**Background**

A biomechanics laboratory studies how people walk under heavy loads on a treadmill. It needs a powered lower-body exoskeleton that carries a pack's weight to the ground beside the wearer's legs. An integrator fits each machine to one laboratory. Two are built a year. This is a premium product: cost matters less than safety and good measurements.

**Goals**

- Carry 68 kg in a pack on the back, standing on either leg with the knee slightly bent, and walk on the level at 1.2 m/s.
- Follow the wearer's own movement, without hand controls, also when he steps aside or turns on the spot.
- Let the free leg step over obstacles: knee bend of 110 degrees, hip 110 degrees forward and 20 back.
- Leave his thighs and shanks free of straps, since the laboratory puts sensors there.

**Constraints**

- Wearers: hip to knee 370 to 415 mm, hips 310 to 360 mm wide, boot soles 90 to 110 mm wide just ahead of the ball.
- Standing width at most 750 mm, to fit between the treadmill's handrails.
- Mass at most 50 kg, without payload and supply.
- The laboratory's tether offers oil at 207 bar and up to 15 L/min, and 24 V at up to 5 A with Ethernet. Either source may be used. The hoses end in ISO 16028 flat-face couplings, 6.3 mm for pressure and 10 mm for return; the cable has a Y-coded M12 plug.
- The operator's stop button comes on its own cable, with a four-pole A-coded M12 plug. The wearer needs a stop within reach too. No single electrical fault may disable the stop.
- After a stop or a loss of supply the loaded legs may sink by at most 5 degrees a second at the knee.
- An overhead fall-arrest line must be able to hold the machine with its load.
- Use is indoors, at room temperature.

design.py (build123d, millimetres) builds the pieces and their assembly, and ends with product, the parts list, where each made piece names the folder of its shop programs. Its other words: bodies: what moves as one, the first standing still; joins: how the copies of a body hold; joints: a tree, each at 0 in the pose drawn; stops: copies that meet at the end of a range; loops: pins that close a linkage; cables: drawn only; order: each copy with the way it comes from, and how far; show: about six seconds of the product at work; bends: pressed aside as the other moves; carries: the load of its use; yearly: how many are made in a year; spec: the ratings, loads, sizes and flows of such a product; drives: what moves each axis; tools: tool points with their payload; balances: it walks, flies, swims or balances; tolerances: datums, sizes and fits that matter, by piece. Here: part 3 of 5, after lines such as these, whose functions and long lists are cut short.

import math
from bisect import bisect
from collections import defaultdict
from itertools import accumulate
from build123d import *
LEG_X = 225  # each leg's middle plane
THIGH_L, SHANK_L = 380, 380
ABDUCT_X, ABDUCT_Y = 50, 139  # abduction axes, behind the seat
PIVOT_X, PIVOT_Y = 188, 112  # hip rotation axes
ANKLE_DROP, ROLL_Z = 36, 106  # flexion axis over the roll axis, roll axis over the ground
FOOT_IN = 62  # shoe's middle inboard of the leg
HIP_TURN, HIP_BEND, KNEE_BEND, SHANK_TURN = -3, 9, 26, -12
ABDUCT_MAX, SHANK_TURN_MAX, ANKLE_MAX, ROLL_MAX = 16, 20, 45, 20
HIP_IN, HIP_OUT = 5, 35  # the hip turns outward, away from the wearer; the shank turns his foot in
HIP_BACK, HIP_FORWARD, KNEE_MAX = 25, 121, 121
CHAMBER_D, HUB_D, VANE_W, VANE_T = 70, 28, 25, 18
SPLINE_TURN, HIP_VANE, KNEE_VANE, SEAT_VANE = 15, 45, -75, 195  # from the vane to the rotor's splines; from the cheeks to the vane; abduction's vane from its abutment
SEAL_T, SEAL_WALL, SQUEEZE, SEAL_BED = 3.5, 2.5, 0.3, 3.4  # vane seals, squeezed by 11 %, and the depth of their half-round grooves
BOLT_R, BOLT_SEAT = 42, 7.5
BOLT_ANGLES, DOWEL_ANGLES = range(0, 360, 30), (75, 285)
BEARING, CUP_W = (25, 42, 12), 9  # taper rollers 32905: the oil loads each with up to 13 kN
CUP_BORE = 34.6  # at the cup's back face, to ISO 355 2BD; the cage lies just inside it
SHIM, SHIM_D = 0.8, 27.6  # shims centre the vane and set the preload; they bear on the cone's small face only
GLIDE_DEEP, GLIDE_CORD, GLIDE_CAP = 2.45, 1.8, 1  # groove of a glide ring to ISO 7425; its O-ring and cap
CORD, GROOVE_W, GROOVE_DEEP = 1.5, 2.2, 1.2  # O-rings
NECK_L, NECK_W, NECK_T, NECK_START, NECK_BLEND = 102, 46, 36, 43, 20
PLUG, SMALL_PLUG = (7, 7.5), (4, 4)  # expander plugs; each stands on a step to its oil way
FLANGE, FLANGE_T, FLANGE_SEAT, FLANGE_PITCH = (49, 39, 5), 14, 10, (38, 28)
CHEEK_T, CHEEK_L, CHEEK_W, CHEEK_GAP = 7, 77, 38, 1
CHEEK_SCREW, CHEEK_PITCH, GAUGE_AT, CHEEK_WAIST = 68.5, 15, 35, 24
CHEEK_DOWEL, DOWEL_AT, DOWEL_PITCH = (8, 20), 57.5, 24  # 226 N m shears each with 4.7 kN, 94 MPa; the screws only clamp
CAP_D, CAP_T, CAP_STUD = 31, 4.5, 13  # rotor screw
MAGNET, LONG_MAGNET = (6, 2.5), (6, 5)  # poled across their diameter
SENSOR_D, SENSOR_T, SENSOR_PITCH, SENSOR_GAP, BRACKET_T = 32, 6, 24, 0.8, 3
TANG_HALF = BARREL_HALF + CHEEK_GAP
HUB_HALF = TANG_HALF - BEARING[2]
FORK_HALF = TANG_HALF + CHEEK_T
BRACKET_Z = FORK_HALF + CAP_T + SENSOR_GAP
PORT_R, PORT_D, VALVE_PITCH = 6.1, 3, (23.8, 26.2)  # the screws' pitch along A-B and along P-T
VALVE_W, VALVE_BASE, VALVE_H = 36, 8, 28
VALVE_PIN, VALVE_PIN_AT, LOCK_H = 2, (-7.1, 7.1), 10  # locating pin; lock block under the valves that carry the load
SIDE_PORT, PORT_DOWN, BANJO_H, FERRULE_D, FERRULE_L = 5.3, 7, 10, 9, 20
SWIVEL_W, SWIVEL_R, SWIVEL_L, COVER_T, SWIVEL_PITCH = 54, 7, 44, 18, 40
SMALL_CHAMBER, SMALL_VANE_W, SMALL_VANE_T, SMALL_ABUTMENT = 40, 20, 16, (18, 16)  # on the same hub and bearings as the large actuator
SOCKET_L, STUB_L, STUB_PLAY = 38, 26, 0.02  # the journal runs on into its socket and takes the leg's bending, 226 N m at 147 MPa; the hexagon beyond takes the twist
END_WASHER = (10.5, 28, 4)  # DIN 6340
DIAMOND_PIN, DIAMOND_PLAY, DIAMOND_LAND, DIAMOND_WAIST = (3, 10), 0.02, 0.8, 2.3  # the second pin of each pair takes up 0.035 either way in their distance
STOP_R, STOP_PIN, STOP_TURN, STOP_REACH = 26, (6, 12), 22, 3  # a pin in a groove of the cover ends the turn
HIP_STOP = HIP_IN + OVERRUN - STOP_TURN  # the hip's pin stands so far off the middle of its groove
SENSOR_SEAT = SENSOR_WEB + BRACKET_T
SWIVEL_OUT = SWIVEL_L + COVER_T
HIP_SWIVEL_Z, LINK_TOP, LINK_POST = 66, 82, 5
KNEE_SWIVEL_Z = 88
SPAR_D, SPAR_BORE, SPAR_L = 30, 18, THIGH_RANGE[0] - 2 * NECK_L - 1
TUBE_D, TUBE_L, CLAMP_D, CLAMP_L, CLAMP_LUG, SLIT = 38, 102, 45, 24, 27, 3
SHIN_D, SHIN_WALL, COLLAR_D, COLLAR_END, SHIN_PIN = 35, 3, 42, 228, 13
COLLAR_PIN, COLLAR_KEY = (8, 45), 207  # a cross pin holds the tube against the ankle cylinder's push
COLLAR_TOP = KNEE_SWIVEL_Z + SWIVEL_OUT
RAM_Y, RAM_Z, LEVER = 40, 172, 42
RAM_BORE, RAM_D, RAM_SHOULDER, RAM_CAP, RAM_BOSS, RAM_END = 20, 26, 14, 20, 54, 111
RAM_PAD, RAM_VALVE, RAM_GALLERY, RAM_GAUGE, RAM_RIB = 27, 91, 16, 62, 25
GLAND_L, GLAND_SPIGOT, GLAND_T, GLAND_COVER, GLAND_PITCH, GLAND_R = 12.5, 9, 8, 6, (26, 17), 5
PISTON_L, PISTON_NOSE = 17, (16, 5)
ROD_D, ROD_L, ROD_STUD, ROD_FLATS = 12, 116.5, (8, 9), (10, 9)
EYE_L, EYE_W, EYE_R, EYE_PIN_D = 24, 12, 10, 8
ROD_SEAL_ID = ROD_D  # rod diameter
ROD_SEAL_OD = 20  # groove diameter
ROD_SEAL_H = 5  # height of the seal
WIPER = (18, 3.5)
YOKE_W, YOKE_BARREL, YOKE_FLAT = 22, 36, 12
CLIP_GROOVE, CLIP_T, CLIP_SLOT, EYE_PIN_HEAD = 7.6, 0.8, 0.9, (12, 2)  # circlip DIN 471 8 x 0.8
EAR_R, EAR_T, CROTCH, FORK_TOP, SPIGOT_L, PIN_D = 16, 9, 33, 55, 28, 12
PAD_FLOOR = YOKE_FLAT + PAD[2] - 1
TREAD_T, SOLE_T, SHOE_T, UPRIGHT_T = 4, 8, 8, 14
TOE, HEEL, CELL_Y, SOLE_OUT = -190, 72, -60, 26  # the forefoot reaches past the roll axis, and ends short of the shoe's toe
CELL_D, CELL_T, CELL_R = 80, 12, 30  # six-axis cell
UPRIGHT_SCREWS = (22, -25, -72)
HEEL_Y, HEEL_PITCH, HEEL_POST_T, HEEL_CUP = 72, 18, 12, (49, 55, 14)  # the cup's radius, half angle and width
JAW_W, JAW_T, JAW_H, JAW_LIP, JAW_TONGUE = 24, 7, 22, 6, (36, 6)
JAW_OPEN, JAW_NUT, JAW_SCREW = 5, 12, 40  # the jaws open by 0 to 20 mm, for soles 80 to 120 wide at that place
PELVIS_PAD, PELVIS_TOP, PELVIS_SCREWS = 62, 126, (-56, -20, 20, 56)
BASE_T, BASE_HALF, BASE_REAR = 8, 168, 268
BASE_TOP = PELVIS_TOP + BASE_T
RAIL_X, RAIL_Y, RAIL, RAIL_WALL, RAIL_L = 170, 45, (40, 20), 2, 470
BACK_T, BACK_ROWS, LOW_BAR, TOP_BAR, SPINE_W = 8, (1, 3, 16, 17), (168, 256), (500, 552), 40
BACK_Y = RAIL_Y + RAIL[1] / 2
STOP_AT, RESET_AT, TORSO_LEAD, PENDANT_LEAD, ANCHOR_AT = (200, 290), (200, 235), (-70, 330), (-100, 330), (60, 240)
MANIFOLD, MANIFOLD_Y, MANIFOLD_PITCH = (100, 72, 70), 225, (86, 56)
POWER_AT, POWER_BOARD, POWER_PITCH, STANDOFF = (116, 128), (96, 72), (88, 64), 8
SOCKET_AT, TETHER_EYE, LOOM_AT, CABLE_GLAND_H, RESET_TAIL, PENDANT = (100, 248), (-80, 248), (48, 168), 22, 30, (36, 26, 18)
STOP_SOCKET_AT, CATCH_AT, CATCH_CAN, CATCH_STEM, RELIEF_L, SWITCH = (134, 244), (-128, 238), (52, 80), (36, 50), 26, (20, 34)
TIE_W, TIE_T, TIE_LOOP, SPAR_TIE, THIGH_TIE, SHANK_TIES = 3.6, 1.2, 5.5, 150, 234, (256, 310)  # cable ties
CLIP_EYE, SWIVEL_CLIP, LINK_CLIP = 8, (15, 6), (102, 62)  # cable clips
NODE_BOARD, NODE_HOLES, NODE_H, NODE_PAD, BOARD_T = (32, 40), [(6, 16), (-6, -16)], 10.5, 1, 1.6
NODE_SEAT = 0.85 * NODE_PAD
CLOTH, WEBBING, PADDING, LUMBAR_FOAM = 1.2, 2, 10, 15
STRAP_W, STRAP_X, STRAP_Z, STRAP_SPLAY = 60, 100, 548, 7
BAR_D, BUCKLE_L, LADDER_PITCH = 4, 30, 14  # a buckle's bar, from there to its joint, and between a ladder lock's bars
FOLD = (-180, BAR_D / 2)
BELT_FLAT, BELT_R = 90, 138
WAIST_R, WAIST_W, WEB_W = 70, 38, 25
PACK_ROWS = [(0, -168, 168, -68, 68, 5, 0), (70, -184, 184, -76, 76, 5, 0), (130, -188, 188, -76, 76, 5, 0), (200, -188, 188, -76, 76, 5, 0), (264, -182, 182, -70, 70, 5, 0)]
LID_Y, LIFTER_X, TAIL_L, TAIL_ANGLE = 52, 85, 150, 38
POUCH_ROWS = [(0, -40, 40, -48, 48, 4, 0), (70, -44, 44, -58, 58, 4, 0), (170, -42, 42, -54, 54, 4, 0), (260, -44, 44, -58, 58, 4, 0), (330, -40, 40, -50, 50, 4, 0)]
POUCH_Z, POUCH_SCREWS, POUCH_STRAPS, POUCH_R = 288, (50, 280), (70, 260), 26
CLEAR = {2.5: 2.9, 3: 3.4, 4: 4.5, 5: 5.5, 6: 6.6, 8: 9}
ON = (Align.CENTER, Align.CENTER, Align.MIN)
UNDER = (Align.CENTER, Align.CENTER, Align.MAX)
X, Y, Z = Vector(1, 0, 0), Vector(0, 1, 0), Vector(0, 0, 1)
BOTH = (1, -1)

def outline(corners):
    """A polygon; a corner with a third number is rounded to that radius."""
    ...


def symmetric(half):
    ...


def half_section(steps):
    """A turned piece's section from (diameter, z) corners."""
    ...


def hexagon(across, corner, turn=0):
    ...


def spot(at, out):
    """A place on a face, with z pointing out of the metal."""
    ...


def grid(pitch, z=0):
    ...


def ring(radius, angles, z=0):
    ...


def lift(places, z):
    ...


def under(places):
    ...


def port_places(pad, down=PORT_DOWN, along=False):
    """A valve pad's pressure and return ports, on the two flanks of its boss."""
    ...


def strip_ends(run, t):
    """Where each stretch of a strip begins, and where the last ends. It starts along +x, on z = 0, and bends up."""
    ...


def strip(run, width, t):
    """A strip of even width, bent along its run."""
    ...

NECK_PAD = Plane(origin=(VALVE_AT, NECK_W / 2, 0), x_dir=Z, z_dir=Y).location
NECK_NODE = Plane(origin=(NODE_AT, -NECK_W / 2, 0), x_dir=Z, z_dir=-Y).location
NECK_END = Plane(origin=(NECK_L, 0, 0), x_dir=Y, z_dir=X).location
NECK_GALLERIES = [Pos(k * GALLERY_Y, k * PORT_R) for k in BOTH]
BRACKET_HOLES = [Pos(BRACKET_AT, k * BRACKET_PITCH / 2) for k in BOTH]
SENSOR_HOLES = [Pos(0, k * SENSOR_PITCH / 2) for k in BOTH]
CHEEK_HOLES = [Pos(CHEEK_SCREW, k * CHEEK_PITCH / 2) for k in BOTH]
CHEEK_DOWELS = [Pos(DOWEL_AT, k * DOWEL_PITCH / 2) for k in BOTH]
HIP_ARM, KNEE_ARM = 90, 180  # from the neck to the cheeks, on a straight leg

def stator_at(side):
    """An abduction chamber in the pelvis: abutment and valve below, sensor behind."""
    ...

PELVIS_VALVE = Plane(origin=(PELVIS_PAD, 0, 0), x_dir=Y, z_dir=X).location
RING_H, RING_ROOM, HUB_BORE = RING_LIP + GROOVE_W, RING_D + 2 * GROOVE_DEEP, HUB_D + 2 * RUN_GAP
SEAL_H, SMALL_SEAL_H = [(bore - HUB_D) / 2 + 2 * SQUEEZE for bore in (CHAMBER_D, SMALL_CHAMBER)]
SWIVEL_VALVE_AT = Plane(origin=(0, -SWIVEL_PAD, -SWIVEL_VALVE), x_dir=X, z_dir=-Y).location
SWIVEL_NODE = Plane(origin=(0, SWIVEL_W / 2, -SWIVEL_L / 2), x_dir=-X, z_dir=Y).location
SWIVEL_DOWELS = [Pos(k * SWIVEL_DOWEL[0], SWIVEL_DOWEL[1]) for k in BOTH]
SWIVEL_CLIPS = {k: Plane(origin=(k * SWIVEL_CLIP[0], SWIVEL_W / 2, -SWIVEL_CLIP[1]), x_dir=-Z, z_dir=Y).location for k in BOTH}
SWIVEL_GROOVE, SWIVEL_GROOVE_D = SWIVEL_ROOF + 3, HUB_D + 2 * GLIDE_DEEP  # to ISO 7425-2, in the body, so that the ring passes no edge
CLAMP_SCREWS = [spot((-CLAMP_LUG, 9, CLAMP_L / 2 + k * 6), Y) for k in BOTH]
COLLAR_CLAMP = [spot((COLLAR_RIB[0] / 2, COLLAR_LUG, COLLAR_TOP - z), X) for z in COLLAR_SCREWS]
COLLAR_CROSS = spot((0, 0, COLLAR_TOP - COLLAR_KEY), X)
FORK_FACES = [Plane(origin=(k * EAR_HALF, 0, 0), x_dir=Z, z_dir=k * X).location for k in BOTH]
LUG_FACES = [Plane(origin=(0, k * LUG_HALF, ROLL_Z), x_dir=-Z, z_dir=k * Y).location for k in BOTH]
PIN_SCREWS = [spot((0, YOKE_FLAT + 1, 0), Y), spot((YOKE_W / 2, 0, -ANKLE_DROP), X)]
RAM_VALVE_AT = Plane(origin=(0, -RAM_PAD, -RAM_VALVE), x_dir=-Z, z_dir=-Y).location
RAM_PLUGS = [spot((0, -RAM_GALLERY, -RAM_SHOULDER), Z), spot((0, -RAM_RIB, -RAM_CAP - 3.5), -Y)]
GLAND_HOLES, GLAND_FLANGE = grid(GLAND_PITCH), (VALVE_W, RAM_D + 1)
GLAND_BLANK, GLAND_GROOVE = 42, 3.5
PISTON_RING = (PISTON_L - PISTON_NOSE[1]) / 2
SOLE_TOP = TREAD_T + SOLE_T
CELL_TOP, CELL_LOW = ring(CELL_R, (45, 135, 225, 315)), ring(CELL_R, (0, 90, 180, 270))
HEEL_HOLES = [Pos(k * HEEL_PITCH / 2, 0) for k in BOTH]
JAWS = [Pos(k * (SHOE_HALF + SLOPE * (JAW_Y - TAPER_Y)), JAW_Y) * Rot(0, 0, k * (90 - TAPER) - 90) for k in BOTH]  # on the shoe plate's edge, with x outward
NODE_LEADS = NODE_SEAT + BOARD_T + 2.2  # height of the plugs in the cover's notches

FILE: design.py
# Webbing folds round the bar of its buckle. A long end is a spare tail, which the wearer pulls; a short one is sewn down.
WAIST = [44, (90, WAIST_R), BELT_FLAT / 2 + BELT_R + WEBBING - WAIST_R - BUCKLE_L, FOLD, 80]
TAIL, CHEST, LOOP = [TAIL_L, FOLD, 120], [STRAP_W + 20, FOLD, 70], [64, FOLD, 16]
PACK_HALF = PACK_ROWS[2][4]
PACK_Y = BACK_Y + BACK_T + PACK_HALF + 0.1
PACK_STRAP = [ANCHOR_AT[1] + 12 - (PACK_Y + PACK_HALF - 0.3) - 3 * WEBBING, (-90, 2 * WEBBING), 80, FOLD, 60]
POUCH_HALF, POUCH_HIGH = POUCH_ROWS[1][2] - 0.3, POUCH_ROWS[1][4]
POUCH_STRAP = [POUCH_HIGH - POUCH_R, (90, POUCH_R), POUCH_HALF - POUCH_R - LADDER_PITCH / 2, FOLD, 14]
BAR_H = TOP_BAR[1] - TOP_BAR[0]
TIE = [14, FOLD, (BAR_H - LADDER_PITCH) / 2, (180, BACK_T / 2), BAR_H, (180, BACK_T / 2), (BAR_H - LADDER_PITCH) / 2, FOLD, 50]


def make_waist_strap():
    return strip(WAIST, WAIST_W, WEBBING)


def make_strap_tail():
    """Hangs from the belt; the shoulder strap buckles to it."""
    return strip(TAIL, WEB_W, WEBBING)


def make_chest_strap():
    return strip(CHEST, WEB_W, WEBBING)


def make_buckle_loop():
    return strip(LOOP, WEB_W, WEBBING)


def make_pouch_strap():
    return strip(POUCH_STRAP, WEB_W, WEBBING)


def make_pack_strap():  # draws the pack's back down on the case
    with BuildPart() as part:
        add(strip(PACK_STRAP, WEB_W, WEBBING))
        with Locations((12, 0)):
            Cylinder(CLEAR[4] / 2, WEBBING, align=ON, mode=Mode.SUBTRACT)
    return part.part


def make_pack_tie():
    """Goes right round the frame's top bar, and closes in a ladder lock."""
    return strip(TIE, WEB_W, WEBBING)


LIFTER = [16, (50, 20), 62, (26, 90), 12]


def make_load_lifter():
    return strip(LIFTER, WEB_W, WEBBING)


# ---------------------------------------------------------------- bought parts

def turned(steps):
    with BuildPart() as part:
        revolve(Plane.XZ * half_section(steps), Axis.Z)
    return part.part


def sleeve(bore, outside, length):
    return turned([(bore, 0), (outside, 0), (outside, length), (bore, length)])


def screw(head, d, length):
    """ISO 4762 cap, ISO 10642 countersunk, ISO 7380 button or ISO 4026 set screw."""
    key = {2.5: 2, 3: 2.5, 4: 3, 5: 4, 6: 5, 8: 6, 10: 8}[d]
    wide = {2.5: 4.5, 3: 5.5, 4: 7, 5: 8.5, 6: 10, 8: 13, 10: 16}[d]
    top, steps = {"cap": (d, [(d, 0), (wide, 0), (wide, 0.9 * d), (wide - 0.2 * d, d)]), "sunk": (0, [(d, -0.62 * d), (2.24 * d, 0)]),
                  "button": (0.55 * d, [(d, 0), (1.9 * d, 0), (1.9 * d, 0.1 * d), (1.5 * d, 0.38 * d), (0.9 * d, 0.55 * d)]), "set": (0, [(d, 0)])}[head]
    with BuildPart() as part:
        add(turned([(0, -length), (0.8 * d, -length), (d, 0.1 * d - length), *steps, (0, top)]))
        with BuildSketch(Plane.XY.offset(top)):
            RegularPolygon((key if head == "cap" else 0.55 * d) / 2, 6, major_radius=False)
        extrude(amount=-0.45 * d, mode=Mode.SUBTRACT)
    return part.part


def dowel(d, length):
    return turned([(0, 0), (0.8 * d, 0), (d, 0.1 * d), (d, length - 0.1 * d), (0.8 * d, length), (0, length)])


def hardened_dowel(d, length):
    """ISO 8734, m6."""
    return dowel(d + 0.012, length)


def pull_dowel(d, length):
    """ISO 8735, m6, with a tapped end to draw it by."""
    d += 0.012
    return turned([(0, 0), (d - 1, 0), (d, 1.6), (d, length - 0.5), (d - 1, length), (4.2, length), (4.2, length - 10), (0, length - 10)])


def make_diamond_pin():
    """A round shank below z = 0, and a head that bears on two lands, toward +y and -y."""
    d, half = DIAMOND_PIN[0], DIAMOND_PIN[1] / 2
    shank, head = d + 0.008, d - DIAMOND_PLAY  # the shank is m6
    with BuildPart() as part:
        add(turned([(0, -half), (0.8 * d, -half), (shank, 0.1 * d - half), (shank, 0), (head, 0), (head, half - 0.2 * d), (0.8 * d, half), (0, half)]))
        land = math.sqrt(head ** 2 - DIAMOND_LAND ** 2) / 2
        with BuildSketch():
            Circle(d)
            add(symmetric([(DIAMOND_LAND / 2, -d), (DIAMOND_LAND / 2, -land), (DIAMOND_WAIST / 2, 0), (DIAMOND_LAND / 2, land), (DIAMOND_LAND / 2, d)]), mode=Mode.SUBTRACT)
        extrude(amount=half, mode=Mode.SUBTRACT)
    return part.part


def o_ring(bore):
    with BuildPart() as part:
        Torus((bore + CORD) / 2, CORD / 2)
    return part.part


def glide_ring(d, way=1):
    """A PTFE cap on its O-ring, which the groove squeezes by 19 %. It runs in a bore of this diameter, or (way -1) on a shaft."""
    cap, half = d - 2 * way * GLIDE_CAP, GROOVE_W / 2 - 0.05
    back, edge = cap - 0.4 * way, d - 0.6 * way
    with BuildPart() as part:
        with BuildSketch(Plane.XZ):
            add(half_section([(back, -half), (edge, -half), (d, 0.3 - half), (d, half - 0.3), (edge, half), (back, half)][::way]))
            with Locations(((cap - way * GLIDE_CORD) / 2, 0)):
                Circle(GLIDE_CORD / 2)
        revolve(axis=Axis.Z)
    return part.part


def make_wiper():
    return turned([(WIPER[0] + 0.04, 0), (WIPER[0] + 0.04, WIPER[1]), (ROD_D + 2.5, WIPER[1]), (ROD_D + 0.8, WIPER[1] + 1.5), (ROD_D, WIPER[1] + 1.5), (ROD_D + 1, WIPER[1] / 2), (ROD_D + 1, 0)])

def make_rod_seal_seal():
    r, w = ROD_SEAL_ID / 2, (ROD_SEAL_OD - ROD_SEAL_ID) / 2
    m = r + w / 2
    with BuildPart() as seal:
        with BuildSketch(Plane.XZ):
            with BuildLine():  # heel, outer lip, the open U, inner lip; the flanks stand back behind the lips
                Polyline((m, 0.55 * ROD_SEAL_H), (m - 0.2 * w, ROD_SEAL_H), (r + 0.12 * w, ROD_SEAL_H), (r, 0.82 * ROD_SEAL_H), (r + 0.05 * w, 0.4 * ROD_SEAL_H), (r + 0.02 * w, 0.06 * ROD_SEAL_H), (r + 0.07 * w, 0),
                         (r + 0.93 * w, 0), (r + 0.98 * w, 0.06 * ROD_SEAL_H), (r + 0.95 * w, 0.4 * ROD_SEAL_H), (r + w, 0.82 * ROD_SEAL_H), (r + 0.88 * w, ROD_SEAL_H), (m + 0.2 * w, ROD_SEAL_H), (m, 0.55 * ROD_SEAL_H))
            make_face()
            fillet(vertices().sort_by(lambda v: abs(v.X - m) + abs(v.Z - 0.55 * ROD_SEAL_H))[0], 0.1 * w)
        revolve(axis=Axis.Z)
    return seal.part


def bearing_cup(bore, outside, width):
    return turned([(CUP_BORE, 0), (outside - 0.6, 0), (outside, 0.3), (outside, CUP_W - 0.3), (outside - 0.6, CUP_W), (outside - 2.5, CUP_W)])


def bearing_cone(bore, outside, width):
    """With its rollers and cage."""
    return turned([(bore + 0.6, 0), (bore + 4, 0), (bore + 4, 0.9), (CUP_BORE - 2.6, 0.9), (CUP_BORE - 2.6, 0), (CUP_BORE - 0.06, 0), (outside - 2.56, CUP_W), (outside - 4, width - 1), (bore + 7, width - 1), (bore + 7, width),
                   (bore + 0.6, width), (bore, width - 0.3), (bore, 0.3)])


def make_circlip():
    inner = CLIP_GROOVE / 2
    with BuildPart() as part:
        with BuildSketch():
            with Locations((0, 0.3)):
                Circle(inner + 1.2)
            Rectangle(6.6, inner + 3.2, align=(Align.CENTER, Align.MAX))
            Circle(inner + 3.2, mode=Mode.INTERSECT)
            Circle(inner, mode=Mode.SUBTRACT)
            Rectangle(1.8, 2 * CLIP_GROOVE, align=(Align.CENTER, Align.MAX), mode=Mode.SUBTRACT)
            with Locations((-2.1, -5.4), (2.1, -5.4)):
                Circle(0.6, mode=Mode.SUBTRACT)
        extrude(amount=CLIP_T)
    return part.part


def cable_tie(d):
    """Round a tube and the leads that lie behind it."""
    with BuildSketch() as bundle:
        Circle(d / 2)
        with Locations((0, d / 2 - 1)):
            Circle(TIE_LOOP)
        make_hull()
    with BuildPart() as part:
        with BuildSketch():
            offset(bundle.sketch, TIE_T)
            add(bundle.sketch, mode=Mode.SUBTRACT)
        extrude(amount=TIE_W / 2, both=True)
        with Locations(Rot(0, 0, 60) * Pos(0, d / 2 + 0.4)):
            Box(6, 4.2, 6, align=(Align.CENTER, Align.MIN, Align.CENTER))
    return part.part


def make_cable_clip():
    """Its eye lies along y, beside the screw."""
    with BuildPart() as part:
        with BuildSketch(Plane.XZ):
            add(outline([(-4, 0), (CLIP_EYE + 3, 0), (CLIP_EYE + 3, NODE_LEADS + 3, 2.9), (CLIP_EYE - 3, NODE_LEADS + 3, 2.9), (CLIP_EYE - 3, 2), (-4, 2)]))
            with Locations((CLIP_EYE, NODE_LEADS)):
                Circle(1.8, mode=Mode.SUBTRACT)
        extrude(amount=3.5, both=True)
        Cylinder(CLEAR[3] / 2, 2, align=ON, mode=Mode.SUBTRACT)
    return part.part


def make_eye_bolt():
    with BuildPart() as part:
        add(turned([(0, -13), (8, -13), (8, 0), (20, 0), (20, 3), (14, 6), (0, 6)]))
        with Locations((0, 0, 18)):
            Torus(14, 4, rotation=(90, 0, 0))
    return part.part


def make_pendant():
    with BuildPart() as part:
        Box(*PENDANT, align=ON)
        fillet(part.edges().filter_by(Axis.Z), 8)
        fillet(part.faces().sort_by(Axis.Z)[-1].edges(), 2)
    return part.part


def make_cable_gland():
    with BuildPart() as part:
        add(turned([(6.5, -8), (12, -8), (12, 5.5), (16.6, 5.5), (16.6, CABLE_GLAND_H, 5), (3.6, CABLE_GLAND_H), (3.6, 12), (6.5, 12)]))
        with BuildSketch():
            add(hexagon(15, 0.8))
            Circle(5, mode=Mode.SUBTRACT)
        extrude(amount=3.5)
    return part.part


def panel_nut(d, across, thick):
    with BuildPart() as part:
        extrude(hexagon(across, 0.8), thick, dir=Z)
        Cylinder(d / 2, thick, align=ON, mode=Mode.SUBTRACT)
    return part.part


def valve_face(thick):
    """What bears on a valve pad: a plate with its screw holes, ports and locating pin."""
    with BuildPart() as part:
        with BuildSketch():
            RectangleRounded(VALVE_W, VALVE_W - 2, 5)
            with Locations(*grid(VALVE_PITCH)):
                Circle(CLEAR[4] / 2, mode=Mode.SUBTRACT)
            with PolarLocations(PORT_R, 4):
                Circle(PORT_D / 2, mode=Mode.SUBTRACT)
        extrude(amount=thick)
        with Locations(VALVE_PIN_AT):
            Cylinder(VALVE_PIN / 2, VALVE_PIN, align=UNDER)
    return part.part


def make_servo_valve():
    with BuildPart() as part:
        with Locations((0, 0, VALVE_BASE)):
            Cylinder(VALVE_W / 2 - 1, VALVE_H - VALVE_BASE, align=ON)
        fillet(part.faces().sort_by(Axis.Z)[-1].edges(), 4)
        with Locations(*grid(VALVE_PITCH, VALVE_BASE)):
            Cylinder(3.9, VALVE_H, align=ON, mode=Mode.SUBTRACT)
        add(valve_face(VALVE_BASE))
    return part.part


def make_lock_block():
    with BuildPart() as part:
        add(valve_face(LOCK_H))
        with Locations((*VALVE_PIN_AT, LOCK_H)):
            Cylinder(VALVE_PIN / 2 + 0.25, VALVE_PIN + 0.5, align=UNDER, mode=Mode.SUBTRACT)
    return part.part


def banjo(*ways):
    """An M6 banjo bolt with its eye, and a hose ferrule at each of these angles."""
    with BuildPart() as part:
        add(turned([(3, -6), (6, -6), (6, 0), (11, 0), (11, BANJO_H), (0, BANJO_H), (0, 2), (3, 2)]))
        extrude(Pos(0, 0, BANJO_H) * hexagon(9, 0.5), 3.5, dir=Z)
        with Locations(*[Rot(0, 0, a) * Pos(0, 0, BANJO_H / 2) * Rot(0, 90, 0) for a in ways]):
            add(turned([(0, 4), (6, 4), (6, 11), (FERRULE_D, 11), (FERRULE_D, FERRULE_L), (0, FERRULE_L)]))
    return part.part


def screw_in(d, deep, across, steps):
    """A fitting with a male thread under a hexagon."""
    with BuildPart() as part:
        add(turned([(0, -deep), (d, -deep), (d, 0), (across - 1, 0), (across - 1, 6), *steps, (0, steps[-1][1])]))
        extrude(hexagon(across, 0.8), 6, dir=Z)
    return part.part


def cartridge(across, steps, lands):
    """An M16 cartridge, whose lands seal in the reamed steps of its cavity."""
    with BuildPart() as part:
        add(screw_in(16, 10, across, steps))
        for d, depth in lands:
            Cylinder(d / 2, depth, align=UNDER)
    return part.part


def make_catch_can():
    (d, long), (reach, down) = CATCH_CAN, CATCH_STEM
    with BuildPart() as part:
        add(screw_in(8, BASE_T, 13, [(d, 6), (d, long, 6)]))
        with Locations(spot((0, 0, down), X)):
            Cylinder(FERRULE_D / 2, reach, align=ON)
    return part.part


def make_angle_sensor():
    with BuildPart() as part:
        Cylinder(SENSOR_D / 2, SENSOR_T, align=ON)
        chamfer(part.faces().sort_by(Axis.Z)[-1].edges(), 1)
        with Locations(*[p * Pos(0, 0, SENSOR_T) for p in SENSOR_HOLES]):
            CounterBoreHole(CLEAR[2.5] / 2, 2.5, 3)
    return part.part


def make_load_cell():
    with BuildPart() as part:
        add(turned([(0, 0), (CELL_D, 0), (CELL_D, 5), (CELL_D - 4, 5), (CELL_D - 4, 7), (CELL_D, 7), (CELL_D, CELL_T), (0, CELL_T)]))
        with Locations(*CELL_TOP, *CELL_LOW):
            Cylinder(2.5, CELL_T, align=ON, mode=Mode.SUBTRACT)
    return part.part


def module(size, holes):
    """A boxed unit with M3 holes in its underside."""
    with BuildPart() as part:
        Box(*size, align=ON)
        fillet(part.edges().filter_by(Axis.Z), 3)
        with Locations(*holes):
            Cylinder(1.5, 8, align=ON, mode=Mode.SUBTRACT)
    return part.part


def buckle(strap):
    """One half of a side-release buckle, along +x from the bar that its webbing folds round."""
    with BuildPart() as part:
        with BuildSketch():
            with Locations((-BAR_D, 0)):
                RectangleRounded(BUCKLE_L + BAR_D, strap + 8, 2.5, align=(Align.MIN, Align.CENTER))
            Rectangle(2 * (BAR_D + 0.5), strap + 1, mode=Mode.SUBTRACT)
            with Locations(*[(BUCKLE_L * 0.6, k * (strap / 2 + 8)) for k in BOTH]):
                Circle(8, mode=Mode.SUBTRACT)
        extrude(amount=BAR_D, both=True)
        Cylinder(BAR_D / 2, strap + 2, rotation=(90, 0, 0))
    return part.part


def make_ladder_lock():
    with BuildPart() as part:
        with BuildSketch():
            RectangleRounded(LADDER_PITCH + 2 * BAR_D, WEB_W + 8, 2.5)
            with Locations(*[(k * LADDER_PITCH / 2, 0) for k in BOTH]):
                Rectangle(2 * (BAR_D + 0.5), WEB_W + 1, mode=Mode.SUBTRACT)
        extrude(amount=BAR_D, both=True)
        with Locations(*[(k * LADDER_PITCH / 2, 0) for k in BOTH]):
            Cylinder(BAR_D / 2, WEB_W + 2, rotation=(90, 0, 0))
    return part.part


def make_torque_gauge():
    with BuildPart() as part:
        Box(16, 11, 1.8, align=ON)
    return part.part


def make_rivet_nut():
    """As set: its neck has folded to a collar behind the rail's wall."""
    back = -RAIL_WALL
    return turned([(4, -7.7), (6, -7.7), (6, back - 1.2), (8, back - 1.2), (8, back), (6, back), (6, 0), (7, 0), (7, 0.3), (4.7, 0.3), (4.7, -3.2), (4, -3.2)])


def make_standoff():
    with BuildPart() as part:
        extrude(hexagon(5.5, 0.3), STANDOFF, dir=Z)
        Cylinder(1.5, 6, align=UNDER)
        with Locations((0, 0, STANDOFF)):
            Cylinder(1.5, 6, align=UNDER, mode=Mode.SUBTRACT)
    return part.part


# ---------------------------------------------------------------- stance

def tilt(degrees):
    return math.sin(math.radians(degrees)), math.cos(math.radians(degrees))


LEAN = KNEE_BEND - HIP_BEND
ANKLE_ROLL = math.degrees(math.asin(tilt(LEAN)[0] * tilt(SHANK_TURN)[0]))
ANKLE_BEND = math.degrees(math.atan2(tilt(LEAN)[0] * tilt(SHANK_TURN)[1], tilt(LEAN)[1]))
HIP_Z = ROLL_Z + ANKLE_DROP * tilt(ANKLE_ROLL)[1] + SHANK_L * tilt(LEAN)[1] + THIGH_L * tilt(HIP_BEND)[1]
RAM_REACH = (RAM_Y - LEVER * tilt(ANKLE_BEND)[1], SHANK_L - RAM_Z - LEVER * tilt(ANKLE_BEND)[0])
RAM_L, RAM_TILT = math.hypot(*RAM_REACH), math.degrees(math.atan2(*RAM_REACH))
TRUNK = Pos(0, 0, HIP_Z)
PELVIS = TRUNK * Pos(0, ABDUCT_Y, 0)
BASE, SHELF = TRUNK * Pos(0, 0, PELVIS_TOP), TRUNK * Pos(0, 0, BASE_TOP)
MANIFOLD_AT = SHELF * Pos(0, MANIFOLD_Y, 0)
SIDES = {1: "left", -1: "right"}
FLIP = Rot(180, 0, 0)


def frames(side):
    """Where each link of a leg stands."""
    at = {"trunk": TRUNK, "hip link": PELVIS * Pos(side * ABDUCT_X, 0, 0)}
    at["pivot"] = TRUNK * Pos(side * PIVOT_X, PIVOT_Y, 0)
    at["hip yoke"] = at["pivot"] * Rot(0, 0, HIP_TURN) * Pos(side * (LEG_X - PIVOT_X), -PIVOT_Y, 0)
    at["thigh"] = at["hip yoke"] * Rot(-HIP_BEND, 0, 0)
    at["shank head"] = at["thigh"] * Pos(0, 0, -THIGH_L) * Rot(KNEE_BEND, 0, 0)
    at["shank"] = at["shank head"] * Rot(0, 0, SHANK_TURN)
    at["cylinder"] = at["shank"] * Pos(0, -RAM_Y, -RAM_Z) * Rot(RAM_TILT, 0, 0)
    at["rod"] = at["cylinder"] * Pos(0, 0, -RAM_L)
    at["ankle yoke"] = at["shank"] * Pos(0, 0, -SHANK_L) * Rot(-ANKLE_BEND, 0, 0)
    at["foot"] = at["ankle yoke"] * Pos(0, 0, -ANKLE_DROP) * Rot(0, ANKLE_ROLL, 0) * Pos(0, 0, -ROLL_Z)
    return at


def point(place, *at):
    return [round(v, 4) for v in (place * Pos(*at)).position]


def heading(place, way=Z):
    return [round(v, 6) for v in (place * Pos(Vector(way))).position - place.position]


# ---------------------------------------------------------------- assembly

# Screws, rotor screws and the rod's studs are set in medium thread locker. The taper rollers are packed with grease.
# Rotor screws are drawn tight after the cheeks are dowelled to their link. Seal tracks are polished after coating.
# Cap screws are class 12.9. M5 is drawn to 8 N m, but to 3.5 N m in the thigh clamp and the shank collar; rotor screws to 18 N m.
places, ferrules, clips, nodes, bodies = defaultdict(list), defaultdict(list), defaultdict(list), {}, defaultdict(list, trunk=[])
joins, joints, drives, stops, loops, bends = [], [], [], [], [], []


def copy_at(name, link, place):
    places[name].append(place)
    bodies[link].append(f"{name}-{len(places[name])}")
    return bodies[link][-1]


def fit(steps, name, link, where, way=Z, travel=60, join=None, **words):
    """Adds copies to a link, and the steps that put them in. way is in each copy's own axes; join is (copy, kind)."""
    made = []
    for place in where if isinstance(where, list) else [where]:
        made.append(copy_at(name, link, place))
        if made[1:] and steps[-1].get("from") == heading(place, way):
            steps[-1]["put"].append(made[-1])
        else:
            steps.append({"put": made[-1:], **(words or ({"from": heading(place, way), "travel": travel} if steps else {}))})
        if join:
            joins.append([made[-1], *join])
    return made if isinstance(where, list) else made[0]


def bring(steps, group, way, travel):
    """Puts in what was built aside."""
    name = group[0]["put"][0] + " set" if "put" in group[0] else group[0]["group"] + " built"
    steps += [{"group": name, "steps": group}, {"put": ["@" + name], "from": way, "travel": travel}]


def bearing(steps, links, place, seat):
    fit(steps, "Joint shim", links[1], place * Pos(0, 0, -SHIM), travel=60)
    rings = [copy_at(f"Joint bearing {ring_name}", link, place) for ring_name, link in zip(("cup", "cone"), links)]
    steps.append({"put": rings, "from": heading(place), "travel": 60})
    joins.append([rings[0], seat, "press"])


def sensor(steps, link, place, travel=12):
    fit(steps, "Angle sensor", link, place, travel=travel)
    fit(steps, "Screw M2.5x6", link, lift([place * p for p in SENSOR_HOLES], SENSOR_T - 3), travel=travel)


def clip(steps, link, place):
    clips[link].append(place)
    fit(steps, "Cable clip", link, place, travel=12)
    fit(steps, "Screw M3x6", link, place * Pos(0, 0, 2), travel=12)


def rotor_screw(steps, link, place, magnet=None):
    made = fit(steps, "Rotor screw", link, place, travel=50)
    if magnet:
        fit(steps, magnet, link, place * Pos(0, 0, CAP_T - MAGNET[1]), travel=10, join=(made, "glue"))


def valve(steps, link, pad, block=None):
    lock = LOCK_H if block else 0
    if block:
        fit(steps, block, link, pad, travel=30)
    fit(steps, "Servo valve", link, pad * Pos(0, 0, lock), travel=30)
    fit(steps, "Screw M4x25" if lock else "Screw M4x16", link, [pad * p for p in grid(VALVE_PITCH, VALVE_BASE + lock)], travel=30)


def banjos(steps, joint, link, pad, ports, *ways):
    """A banjo on each port of a valve pad, with a ferrule each of these ways in the pad's axes; notes where their hoses start, pressure first."""
    name = "Banjo" if len(ways) == 1 else "Banjo tee" if ways[0] == -ways[1] else "Banjo corner"
    ways = [Vector(heading(pad, way)) for way in ways]
    for port in ports:
        out = Vector(heading(port))
        fit(steps, name, link, Plane(origin=port.position, x_dir=ways[ways[0].cross(ways[-1]).dot(out) < -0.5], z_dir=out).location, travel=10)
        ferrules[joint].append([(link, port.position + out * BANJO_H / 2 + way * FERRULE_L, way) for way in ways])


def node(steps, link, place):
    nodes[link] = place
    fit(steps, "Node pad", link, place)
    fit(steps, "Node board", link, place * Pos(0, 0, NODE_SEAT))
    fit(steps, "Node cover", link, place)
    fit(steps, "Screw M2.5x14", link, [place * Pos(*p, NODE_H) for p in NODE_HOLES], travel=20)


def seal_at(at, bore, way=1):
    """A vane seal's place, squeezed between hub and bore, with its working edge outward or inward."""
    return at * Plane(origin=((HUB_D + bore) / 4, -way * SEAL_T / 2, 0), x_dir=Z, z_dir=way * Y).location


def side_wall(name, link, place, face, face_ring):
    """An end plate or cover with its seals. face is its side toward the chamber, with z into the metal."""
    group = []
    wall = fit(group, name, link, place)
    fit(group, "Hub O-ring", link, face * Pos(0, 0, RING_H - GROOVE_W / 2), -Z)
    fit(group, "Ring seal", link, face, -Z, join=(wall, "press"))
    fit(group, face_ring, link, face * Pos(0, 0, GROOVE_DEEP / 2), -Z)
    return wall, group


def vane_actuator(steps, stator, links, at, outer, arm, vane, cheeks="Cheek", bracket=0, pad=None):
    """Builds a stator up into an actuator. links: the stator's and the rotor's; outer: the side of the screw heads and the sensor."""
    fixed, moving = links
    out, turned_to, group = at * FLIP if outer < 0 else at, at * Rot(0, 0, arm + vane), []
    fit(steps, "Dowel 4x36", fixed, [at * p for p in ring(BOLT_R, DOWEL_ANGLES, -18)], join=(stator, "press"))
    fit(steps, "Vane seal", fixed, seal_at(at, CHAMBER_D, -1), path=[heading(at, -(SEAL_H + 2) * X), heading(at, 60 * Z)])
    rotor = fit(group, "Rotor", moving, turned_to)
    fit(group, "Vane seal", moving, seal_at(turned_to, CHAMBER_D), Y, 30)
    bring(steps, group, heading(at), 70)
    for name, face in (("Inner end plate", out * FLIP), ("Outer end plate", out)):
        place = face * Pos(0, 0, VANE_W / 2)
        plate, group = side_wall(name, fixed, place, place, "Face O-ring")
        bring(steps, group, heading(face), 40)
        bearing(steps, links, face * Pos(0, 0, HUB_HALF), plate)
    fit(steps, "Screw M5x40", fixed, [out * p for p in ring(BOLT_R, BOLT_ANGLES, VANE_W / 2 + BOLT_SEAT)])
    for k in BOTH:
        place = at * Rot(0, 0, arm) * (FLIP if k < 0 else Location()) * Pos(0, 0, TANG_HALF)
        plate = fit(steps, cheeks, moving, place, travel=30)
        rotor_screw(steps, moving, place * Pos(0, 0, CHEEK_T), "Long magnet" if k == outer else None)
        fit(steps, "Torque gauge", moving, place * Pos(GAUGE_AT, 0, CHEEK_T - 2), travel=10, join=(plate, "glue"))
        if pad and k != outer:
            fit(steps, pad, moving, place * Pos(0, 0, CHEEK_T), travel=10, join=(plate, "glue"))
    place = out * Rot(0, 0, bracket) * Pos(0, 0, BRACKET_Z)
    fit(steps, "Sensor bracket", fixed, place, travel=30)
    fit(steps, "Screw M3x35", fixed, lift([place * p for p in BRACKET_HOLES], BRACKET_T), travel=45)
    sensor(steps, fixed, place * Pos(0, 0, BRACKET_T))
    return [stator, rotor]


def fix_cheeks(steps, link, tang, at):
    faces = [at * flip * Pos(0, 0, FORK_HALF) for flip in (Location(), FLIP)]
    fit(steps, "Pull dowel", link, lift([face * p for face in faces for p in CHEEK_DOWELS], -CHEEK_DOWEL[1]), travel=25, join=(tang, "press"))
    fit(steps, "Sunk screw M6x16", link, [face * p for face in faces for p in CHEEK_HOLES], travel=25)


def swivel(steps, joint, links, at, turn, clip_at, *ways):
    """Builds a swivel and screws it under the piece that the steps begin with."""
    fixed, moving = links
    turned_to, middle, parting, group, inner = at * Rot(0, 0, 90 + turn), SMALL_VANE_W / 2 - SWIVEL_L, at * Pos(0, 0, -SWIVEL_L), [], []
    sensor(steps, fixed, at * Rot(0, 0, 90) * Pos(0, 0, SENSOR_SEAT), 45)
    stator = fit(group, "Swivel body", fixed, at)
    fit(group, "Dowel 3x10", fixed, at * SWIVEL_DOWELS[0] * Pos(0, 0, -5), join=(stator, "press"))
    fit(group, "Diamond pin", fixed, at * SWIVEL_DOWELS[1], join=(stator, "press"))  # its lands stand square to the line between the two pins
    fit(group, "Swivel glide ring", fixed, at * Pos(0, 0, SWIVEL_GROOVE), in_place="opened")
    rotor = fit(inner, "Swivel rotor", moving, turned_to)
    fit(inner, "Swivel seal", moving, seal_at(turned_to * Pos(0, 0, middle), SMALL_CHAMBER), Y, 30)
    bring(group, inner, heading(at, -Z), 70)
    fit(group, "Swivel seal", fixed, seal_at(at * Rot(0, 0, -90) * Pos(0, 0, middle), SMALL_CHAMBER), -X, 80)
    cover, lid = side_wall("Swivel cover", fixed, parting, parting * FLIP, "Cover O-ring")
    clip(lid, fixed, parting * clip_at)
    bring(group, lid, heading(at, -Z), 70)
    bearing(group, links, at * Pos(0, 0, -BEARING[2]), stator)
    bearing(group, links, at * Pos(0, 0, BEARING[2] - SWIVEL_OUT) * FLIP, cover)
    rotor_screw(group, moving, turned_to, "Long magnet")
    banjos(group, joint, fixed, at * SWIVEL_VALVE_AT, port_places(at * SWIVEL_VALVE_AT), *ways)
    node(group, fixed, at * SWIVEL_NODE)
    bring(steps, group, heading(at, -Z), 30)
    valve(steps, fixed, at * SWIVEL_VALVE_AT)
    fit(steps, "Screw M5x65", fixed, under([at * p for p in grid((SWIVEL_PITCH, SWIVEL_PITCH), 5.5 - SWIVEL_OUT)]), travel=80)
    return [stator, rotor]


def hang(steps, name, link, place, cover):
    """Puts a piece, with its stop pin, on a swivel's rotor; cover is the middle of the cover's underside, with its y toward the pin."""
    group = []
    piece = fit(group, name, link, place)
    fit(group, "Dowel 6x12", link, cover * Pos(0, STOP_R, STOP_REACH - STOP_PIN[1]), travel=15, join=(piece, "press"))
    bring(steps, group, heading(cover, -Z), 60)
    end = cover * Pos(0, 0, -SOCKET_L) * FLIP
    fit(steps, "End washer", link, end)
    fit(steps, "Screw M10x16", link, end * Pos(0, 0, END_WASHER[2]))
    return piece


def eye_pin(steps, link, at):
    place = at * spot((-YOKE_W / 2, 0, 0), X)
    fit(steps, "Eye pin", link, place, -Z, 30)
    fit(steps, "Circlip", link, place * Pos(0, 0, YOKE_W + 0.25), in_place="opened")


def axis(name, links, place, way, low, high, now=0, by=None, **rating):
    joints.append({"name": name, "type": "hinge", "on": links[0], "moves": links[1], "at": point(place, 0, 0, 0), "axis": heading(place, way), "range": [round(low - now, 2), round(high - now, 2)]})
    if by:
        drives.append({"joint": name, "by": by, **rating})


def bushed_pin(steps, name, links, faces, middle, screw_at, flat, sensed):
    """A pin through a bushed fork, fast in the ankle yoke, with its magnet and sensor at the face that is sensed."""
    place = Plane(origin=middle.position, x_dir=flat, z_dir=heading(faces[sensed])).location
    pin = fit(steps, name, links[1], place, travel=70)
    fit(steps, "Set screw M5x8" if name == "Ankle pin" else "Set screw M5x6", links[1], screw_at, travel=14)
    fit(steps, "Magnet", links[1], place * Pos(0, 0, (faces[0].position - faces[1].position).length / 2 - 0.5 - MAGNET[1]), travel=10, join=(pin, "glue"))
    sensor(steps, links[0], faces[sensed])


def bushes(steps, fork, link, faces):
    for face in faces:
        place = face * FLIP * Pos(0, 0, EAR_T)
        fit(steps, "Ankle bush", link, place, travel=9, join=(fork, "press"))

def build_leg(order, side, pelvis):
    at, name = frames(side), SIDES[side]
    link = {k: f"{name} {k}" for k in at} | {"trunk": "trunk"}
    pair = lambda a, b: (link[a], link[b])
    big, small = dict(rated=215, peak=226), dict(rated=30, peak=35, speed=170)

    # Abduction
    stator = PELVIS * stator_at(side)
    by = vane_actuator(order, pelvis, pair("trunk", "hip link"), stator, 1, -90 * side, SEAT_VANE + 90 * side, "Long cheek", 180)
    valve(order, "trunk", stator * PELVIS_VALVE, "Lock block")
    banjos(order, f"{name} abduction", "trunk", stator * PELVIS_VALVE, port_places(stator * PELVIS_VALVE, along=True), side * X)
    axis(f"{name} abduction", pair("trunk", "hip link"), at["hip link"], -side * Y, -ABDUCT_MAX, ABDUCT_MAX, by=by, speed=115, **big)

    # Hip link, swivel and yoke
    hip, hung = [], at["pivot"] * Pos(0, 0, HIP_SWIVEL_Z) * Rot(0, 0, -90 * side)
    arm = fit(hip, f"{name.title()} hip link", link["hip link"], at["hip link"])
    clip(hip, link["hip link"], at["hip link"] * Plane(origin=(side * LINK_CLIP[0], TANG_HALF, LINK_CLIP[1]), x_dir=Z, z_dir=Y).location)
    by = swivel(hip, f"{name} hip rotation", pair("hip link", "hip yoke"), hung, HIP_TURN, SWIVEL_CLIPS[-side], Z, -Y)
    hip_yoke = hang(hip, f"{name.title()} hip yoke", link["hip yoke"], at["hip yoke"], hung * Pos(0, 0, -SWIVEL_OUT) * Rot(0, 0, HIP_TURN + side * HIP_STOP))
    bring(order, hip, [side, 0, 0], 80)
    fix_cheeks(order, link["hip link"], arm, stator * Rot(0, 0, -90 * side))
    axis(f"{name} hip rotation", pair("hip link", "hip yoke"), at["pivot"], side * Z, -HIP_IN, HIP_OUT, side * HIP_TURN, by, **small)

    # Thigh: the two housings are built up apart, then slid together
    upper, lower, thigh = [], [], link["thigh"]
    hip_at = at["thigh"] * Plane(origin=(0, 0, 0), x_dir=-Z, z_dir=X).location
    knee_at = at["thigh"] * Plane(origin=(0, 0, -THIGH_L), x_dir=Z, z_dir=X).location
    for steps, housing_at, other, arm, vane in ((upper, hip_at, "hip yoke", HIP_ARM + HIP_BEND, HIP_VANE), (lower, knee_at, "shank head", KNEE_ARM + KNEE_BEND, KNEE_VANE)):
        ring_copy = fit(steps, "Joint housing" if steps is upper else "Knee housing", thigh, housing_at)
        fit(steps, "Plug 7", thigh, lift([housing_at * NECK_END * p for p in NECK_GALLERIES], -PLUG[1]), join=(ring_copy, "press"))
        by = vane_actuator(steps, ring_copy, (thigh, link[other]), housing_at, side, arm, vane, pad="Hip pad" if steps is upper else None)
        end = housing_at * NECK_END
        tube = fit(steps, "Thigh spar" if steps is upper else "Thigh tube", thigh, end)
        fit(steps, "Screw M5x20", thigh, [end * p for p in grid(FLANGE_PITCH, FLANGE_SEAT)], travel=25)
        valve(steps, thigh, housing_at * NECK_PAD, "Lock block")
        banjos(steps, f"{name} {'hip' if steps is upper else 'knee'}", thigh, housing_at * NECK_PAD, port_places(housing_at * NECK_PAD, NECK_W / 2), Y, Z)
        if steps is upper:
            spar = tube
            axis(f"{name} hip", pair("hip yoke", "thigh"), at["thigh"], -X, -HIP_BACK, HIP_FORWARD, HIP_BEND, by, speed=290, **big)
        else:
            axis(f"{name} knee", pair("thigh", "shank head"), at["shank head"], X, 0, KNEE_MAX, KNEE_BEND, by, speed=400, **big)
    node(lower, thigh, knee_at * NECK_NODE)
    clamp_at = knee_at * NECK_END * Pos(0, 0, TUBE_L - CLAMP_L)
    clamp = fit(lower, "Thigh clamp", thigh, clamp_at, join=(tube, "clamp"))
    bring(upper, lower, heading(at["thigh"], -Z), TUBE_L)
    fit(upper, "Set screw M5x10", thigh, clamp_at * spot((SPAR_D / 2 + 8, 0, CLAMP_L / 2), X), travel=15)
    fit(upper, "Screw M5x18", thigh, [clamp_at * p for p in CLAMP_SCREWS], travel=25)
    thigh_tube = tube
    joins.append([thigh_tube, spar, "clamp"])
    bring(order, upper, heading(at["hip yoke"], -Y), 70)
    fix_cheeks(order, link["hip yoke"], hip_yoke, hip_at * Rot(0, 0, HIP_ARM + HIP_BEND))

    # Shank
    shank, shin, ram, rod, foot = [], [], [], [], []
    hung, ankle = at["shank head"] * Pos(0, 0, -KNEE_SWIVEL_Z), at["shank"] * Pos(0, 0, -SHANK_L)
    head = fit(shank, "Shank head", link["shank head"], at["shank head"])
    by = swivel(shank, f"{name} shank rotation", pair("shank head", "shank"), hung, SHANK_TURN, SWIVEL_CLIPS[-1] * Rot(0, 0, -60), Y, -Y)
    axis(f"{name} shank rotation", pair("shank head", "shank"), at["shank"], Z, -SHANK_TURN_MAX, SHANK_TURN_MAX, SHANK_TURN, by, **small)
    collar_at = at["shank"] * Pos(0, 0, -COLLAR_TOP)
    collar = hang(shank, "Shank collar", link["shank"], collar_at, collar_at)
    fork, ears = fit(shin, "Ankle fork", link["shank"], ankle), [ankle * p for p in FORK_FACES]
    bushes(shin, fork, link["shank"], ears)
    tube = fit(shin, "Shank tube", link["shank"], ankle * Pos(0, 0, FORK_TOP), join=(fork, "glue"))
    fit(shin, "Dowel 5x35", link["shank"], ankle * spot((-17.5, 0, FORK_TOP + SHIN_PIN), X), join=(fork, "press"))
    bring(shank, shin, heading(ankle, -Z), 50)
    fit(shank, "Screw M5x20", link["shank"], [collar_at * p for p in COLLAR_CLAMP], travel=30)
    fit(shank, "Dowel 8x45", link["shank"], collar_at * COLLAR_CROSS * Pos(0, 0, -COLLAR_PIN[1] / 2), join=(collar, "press"))
    joins.append([collar, tube, "clamp"])

    # Ankle yoke and cylinder
    yoke = fit(shank, "Ankle yoke", link["ankle yoke"], at["ankle yoke"], -Z)
    bushed_pin(shank, "Ankle pin", pair("shank", "ankle yoke"), ears, at["ankle yoke"], at["ankle yoke"] * PIN_SCREWS[0], heading(at["ankle yoke"], Y), side < 0)
    barrel, gland_at = fit(ram, "Cylinder", link["cylinder"], at["cylinder"]), at["cylinder"] * Pos(0, 0, -RAM_END)
    fit(ram, "Eye bush", link["cylinder"], at["cylinder"] * spot((-EYE_W / 2, 0, 0), X), join=(barrel, "press"))
    for plug, place, size in zip(("Plug 7", "Plug 4"), RAM_PLUGS, (PLUG, SMALL_PLUG)):
        fit(ram, plug, link["cylinder"], at["cylinder"] * place * Pos(0, 0, -size[1]), travel=12, join=(barrel, "press"))
    piston = fit(rod, "Piston", link["rod"], at["rod"] * Pos(0, 0, EYE_L + ROD_L))
    fit(rod, "Piston glide ring", link["rod"], at["rod"] * Pos(0, 0, EYE_L + ROD_L + PISTON_RING), in_place="opened")
    fit(rod, "Piston rod", link["rod"], at["rod"] * Pos(0, 0, EYE_L + ROD_L / 2), -Z)
    bring(ram, rod, heading(gland_at, -Z), 100)
    rod = []
    fit(rod, "Gland", link["cylinder"], gland_at)
    fit(rod, "Gland O-ring", link["cylinder"], gland_at * Pos(0, 0, GLAND_GROOVE + GROOVE_W / 2), in_place="opened")
    bring(ram, rod, heading(gland_at, -Z), 110)
    fit(ram, "Rod seal", link["cylinder"], gland_at * Pos(0, 0, -GLAND_T), -Z, 110)
    rod = []
    cover = fit(rod, "Gland cover", link["cylinder"], gland_at * Pos(0, 0, -GLAND_T))
    fit(rod, "Wiper", link["cylinder"], gland_at * Pos(0, 0, WIPER[1] - GLAND_T - GLAND_COVER) * FLIP, join=(cover, "press"))
    bring(ram, rod, heading(gland_at, -Z), 110)
    fit(ram, "Screw M4x25", link["cylinder"], under([gland_at * p * Pos(0, 0, -GLAND_T - GLAND_COVER) for p in GLAND_HOLES]))
    eye = fit(ram, "Rod eye", link["rod"], at["rod"], -Z)
    fit(ram, "Eye bush", link["rod"], at["rod"] * spot((-EYE_W / 2, 0, 0), X), join=(eye, "press"))
    valve(ram, link["cylinder"], at["cylinder"] * RAM_VALVE_AT, "Ankle lock block")
    banjos(ram, f"{name} ankle", link["cylinder"], at["cylinder"] * RAM_VALVE_AT, port_places(at["cylinder"] * RAM_VALVE_AT, along=True), -X)
    fit(ram, "Pressure sensor", link["cylinder"], at["cylinder"] * spot((0, -RAM_PAD, -RAM_GAUGE), -Y))
    bring(shank, ram, heading(at["shank"], -Y), 60)
    eye_pin(shank, link["shank"], at["cylinder"])
    eye_pin(shank, link["ankle yoke"], at["rod"])
    axis(f"{name} ankle", pair("shank", "ankle yoke"), ankle, -X, -ANKLE_MAX, ANKLE_MAX, ANKLE_BEND)
    joints[-1]["holds_by"] = "load"  # driven and held by the cylinder, through the loop at its rod eye
    axis(f"{name} cylinder swing", pair("shank", "cylinder"), at["cylinder"], X, -1.5, 3.5, RAM_TILT)
    stroke = RAM_L - EYE_L - ROD_L
    joints.append({"name": f"{name} stroke", "type": "slide", "on": link["cylinder"], "moves": link["rod"], "at": point(at["rod"], 0, 0, 0), "axis": heading(at["rod"], -Z),
                   "range": [round(RAM_CAP + PISTON_L - stroke, 2), round(RAM_END - GLAND_L - stroke, 2)]})
    drives.append({"joint": joints[-1]["name"], "by": [barrel, piston], "rated": 4300, "peak": 5800, "speed": 210})
    loops.append({"between": [link["rod"], link["ankle yoke"]], "at": point(at["rod"], 0, 0, 0), "axis": heading(at["rod"], X)})

    # Foot
    shoe, sole, cell = [], at["foot"] * Pos(0, 0, TREAD_T), at["foot"] * Pos(-side * FOOT_IN, CELL_Y, SOLE_TOP)
    plate = fit(foot, f"{name.title()} sole", link["foot"], sole)
    upright, lugs = fit(foot, "Foot upright", link["foot"], at["foot"]), [at["foot"] * p for p in LUG_FACES]
    fit(foot, "Sunk screw M6x20", link["foot"], under([sole * Pos(0, y) for y in UPRIGHT_SCREWS]))
    bushes(foot, upright, link["foot"], lugs)
    pad = fit(foot, "Roll pad", link["foot"], at["foot"] * Pos(0, 0, ROLL_Z - PAD_FLOOR), join=(upright, "glue"))
    fit(foot, "Load cell", link["foot"], cell)
    fit(foot, "Sunk screw M5x16", link["foot"], under([cell * p * Pos(0, 0, -SOLE_T) for p in CELL_LOW]))
    shoe_at = cell * Pos(0, -CELL_Y, CELL_T)
    fit(shoe, "Shoe plate", link["foot"], shoe_at)
    fit(shoe, "Heel cup", link["foot"], shoe_at * Pos(0, HEEL_Y, SHOE_T))
    fit(shoe, "Heel post", link["foot"], shoe_at * Pos(0, HEEL_Y, 2 * SHOE_T))
    fit(shoe, "Sunk screw M5x25", link["foot"], under([shoe_at * Pos(0, HEEL_Y) * p for p in HEEL_HOLES]))
    bring(foot, shoe, heading(shoe_at, -side * X), 130)
    fit(foot, "Sunk screw M5x16", link["foot"], [cell * p * Pos(0, 0, CELL_T + SHOE_T) for p in CELL_TOP], travel=20)
    jaws = [shoe_at * jaw * Pos(JAW_OPEN, 0, SHOE_T) for jaw in JAWS]
    fit(foot, "Welt clamp", link["foot"], jaws, X, 50)
    fit(foot, "Thumb screw", link["foot"], [jaw * spot((JAW_T, 0, -SHOE_T / 2), X) for jaw in jaws], travel=50)
    fit(foot, "Tread", link["foot"], at["foot"] if side > 0 else sole * Rot(0, 180, 0), -side * Z, join=(plate, "glue"))
    bring(shank, foot, heading(at["ankle yoke"], -Z), 50)
    roll = at["ankle yoke"] * Pos(0, 0, -ANKLE_DROP)
    bushed_pin(shank, "Roll pin", pair("foot", "ankle yoke"), lugs, roll, at["ankle yoke"] * PIN_SCREWS[1], heading(roll, X), 0)
    axis(f"{name} ankle roll", pair("ankle yoke", "foot"), roll, Y, -ROLL_MAX, ROLL_MAX, ANKLE_ROLL)
    joints[-1].update(holds_by=[pad, yoke], after={f"{name} hip": 30, f"{name} knee": 60})
    bends.append([pad, yoke])
    stops.extend({"joint": joints[-1]["name"], "at": end, "between": [yoke, upright]} for end in joints[-1]["range"])
    bring(order, shank, heading(at["shank head"], -Z), 60)
    fix_cheeks(order, link["shank head"], head, knee_at * Rot(0, 0, KNEE_ARM + KNEE_BEND))
    fit(order, "Thigh tie", thigh, at["thigh"] * Pos(0, 0, -THIGH_TIE), join=(thigh_tube, "tie"), in_place="tied")
    fit(order, "Spar tie", thigh, at["thigh"] * Pos(0, 0, -SPAR_TIE), join=(spar, "tie"), in_place="tied")
    fit(order, "Shank tie", link["shank"], [at["shank"] * Pos(0, 0, -z) for z in SHANK_TIES], join=(tube, "tie"), in_place="tied")


def facing(origin, along, out):
    return TRUNK * Plane(origin=origin, x_dir=along, z_dir=out).location


def buckled(steps, name, run, place, half, host, way, hold="tie"):
    """Threads a strap round the bar of a buckle's half, and brings it to the piece that it is sewn to."""
    group = []
    bar = fit(group, half, "trunk", place * strip_ends(run, WEBBING)[run.index(FOLD)] * Pos(0, 0, -BAR_D / 2))
    strap = fit(group, name, "trunk", place, join=(bar, hold), in_place="threaded")
    bring(steps, group, heading(place, way), 60)
    if host:
        joins.append([strap, host, "sew"])
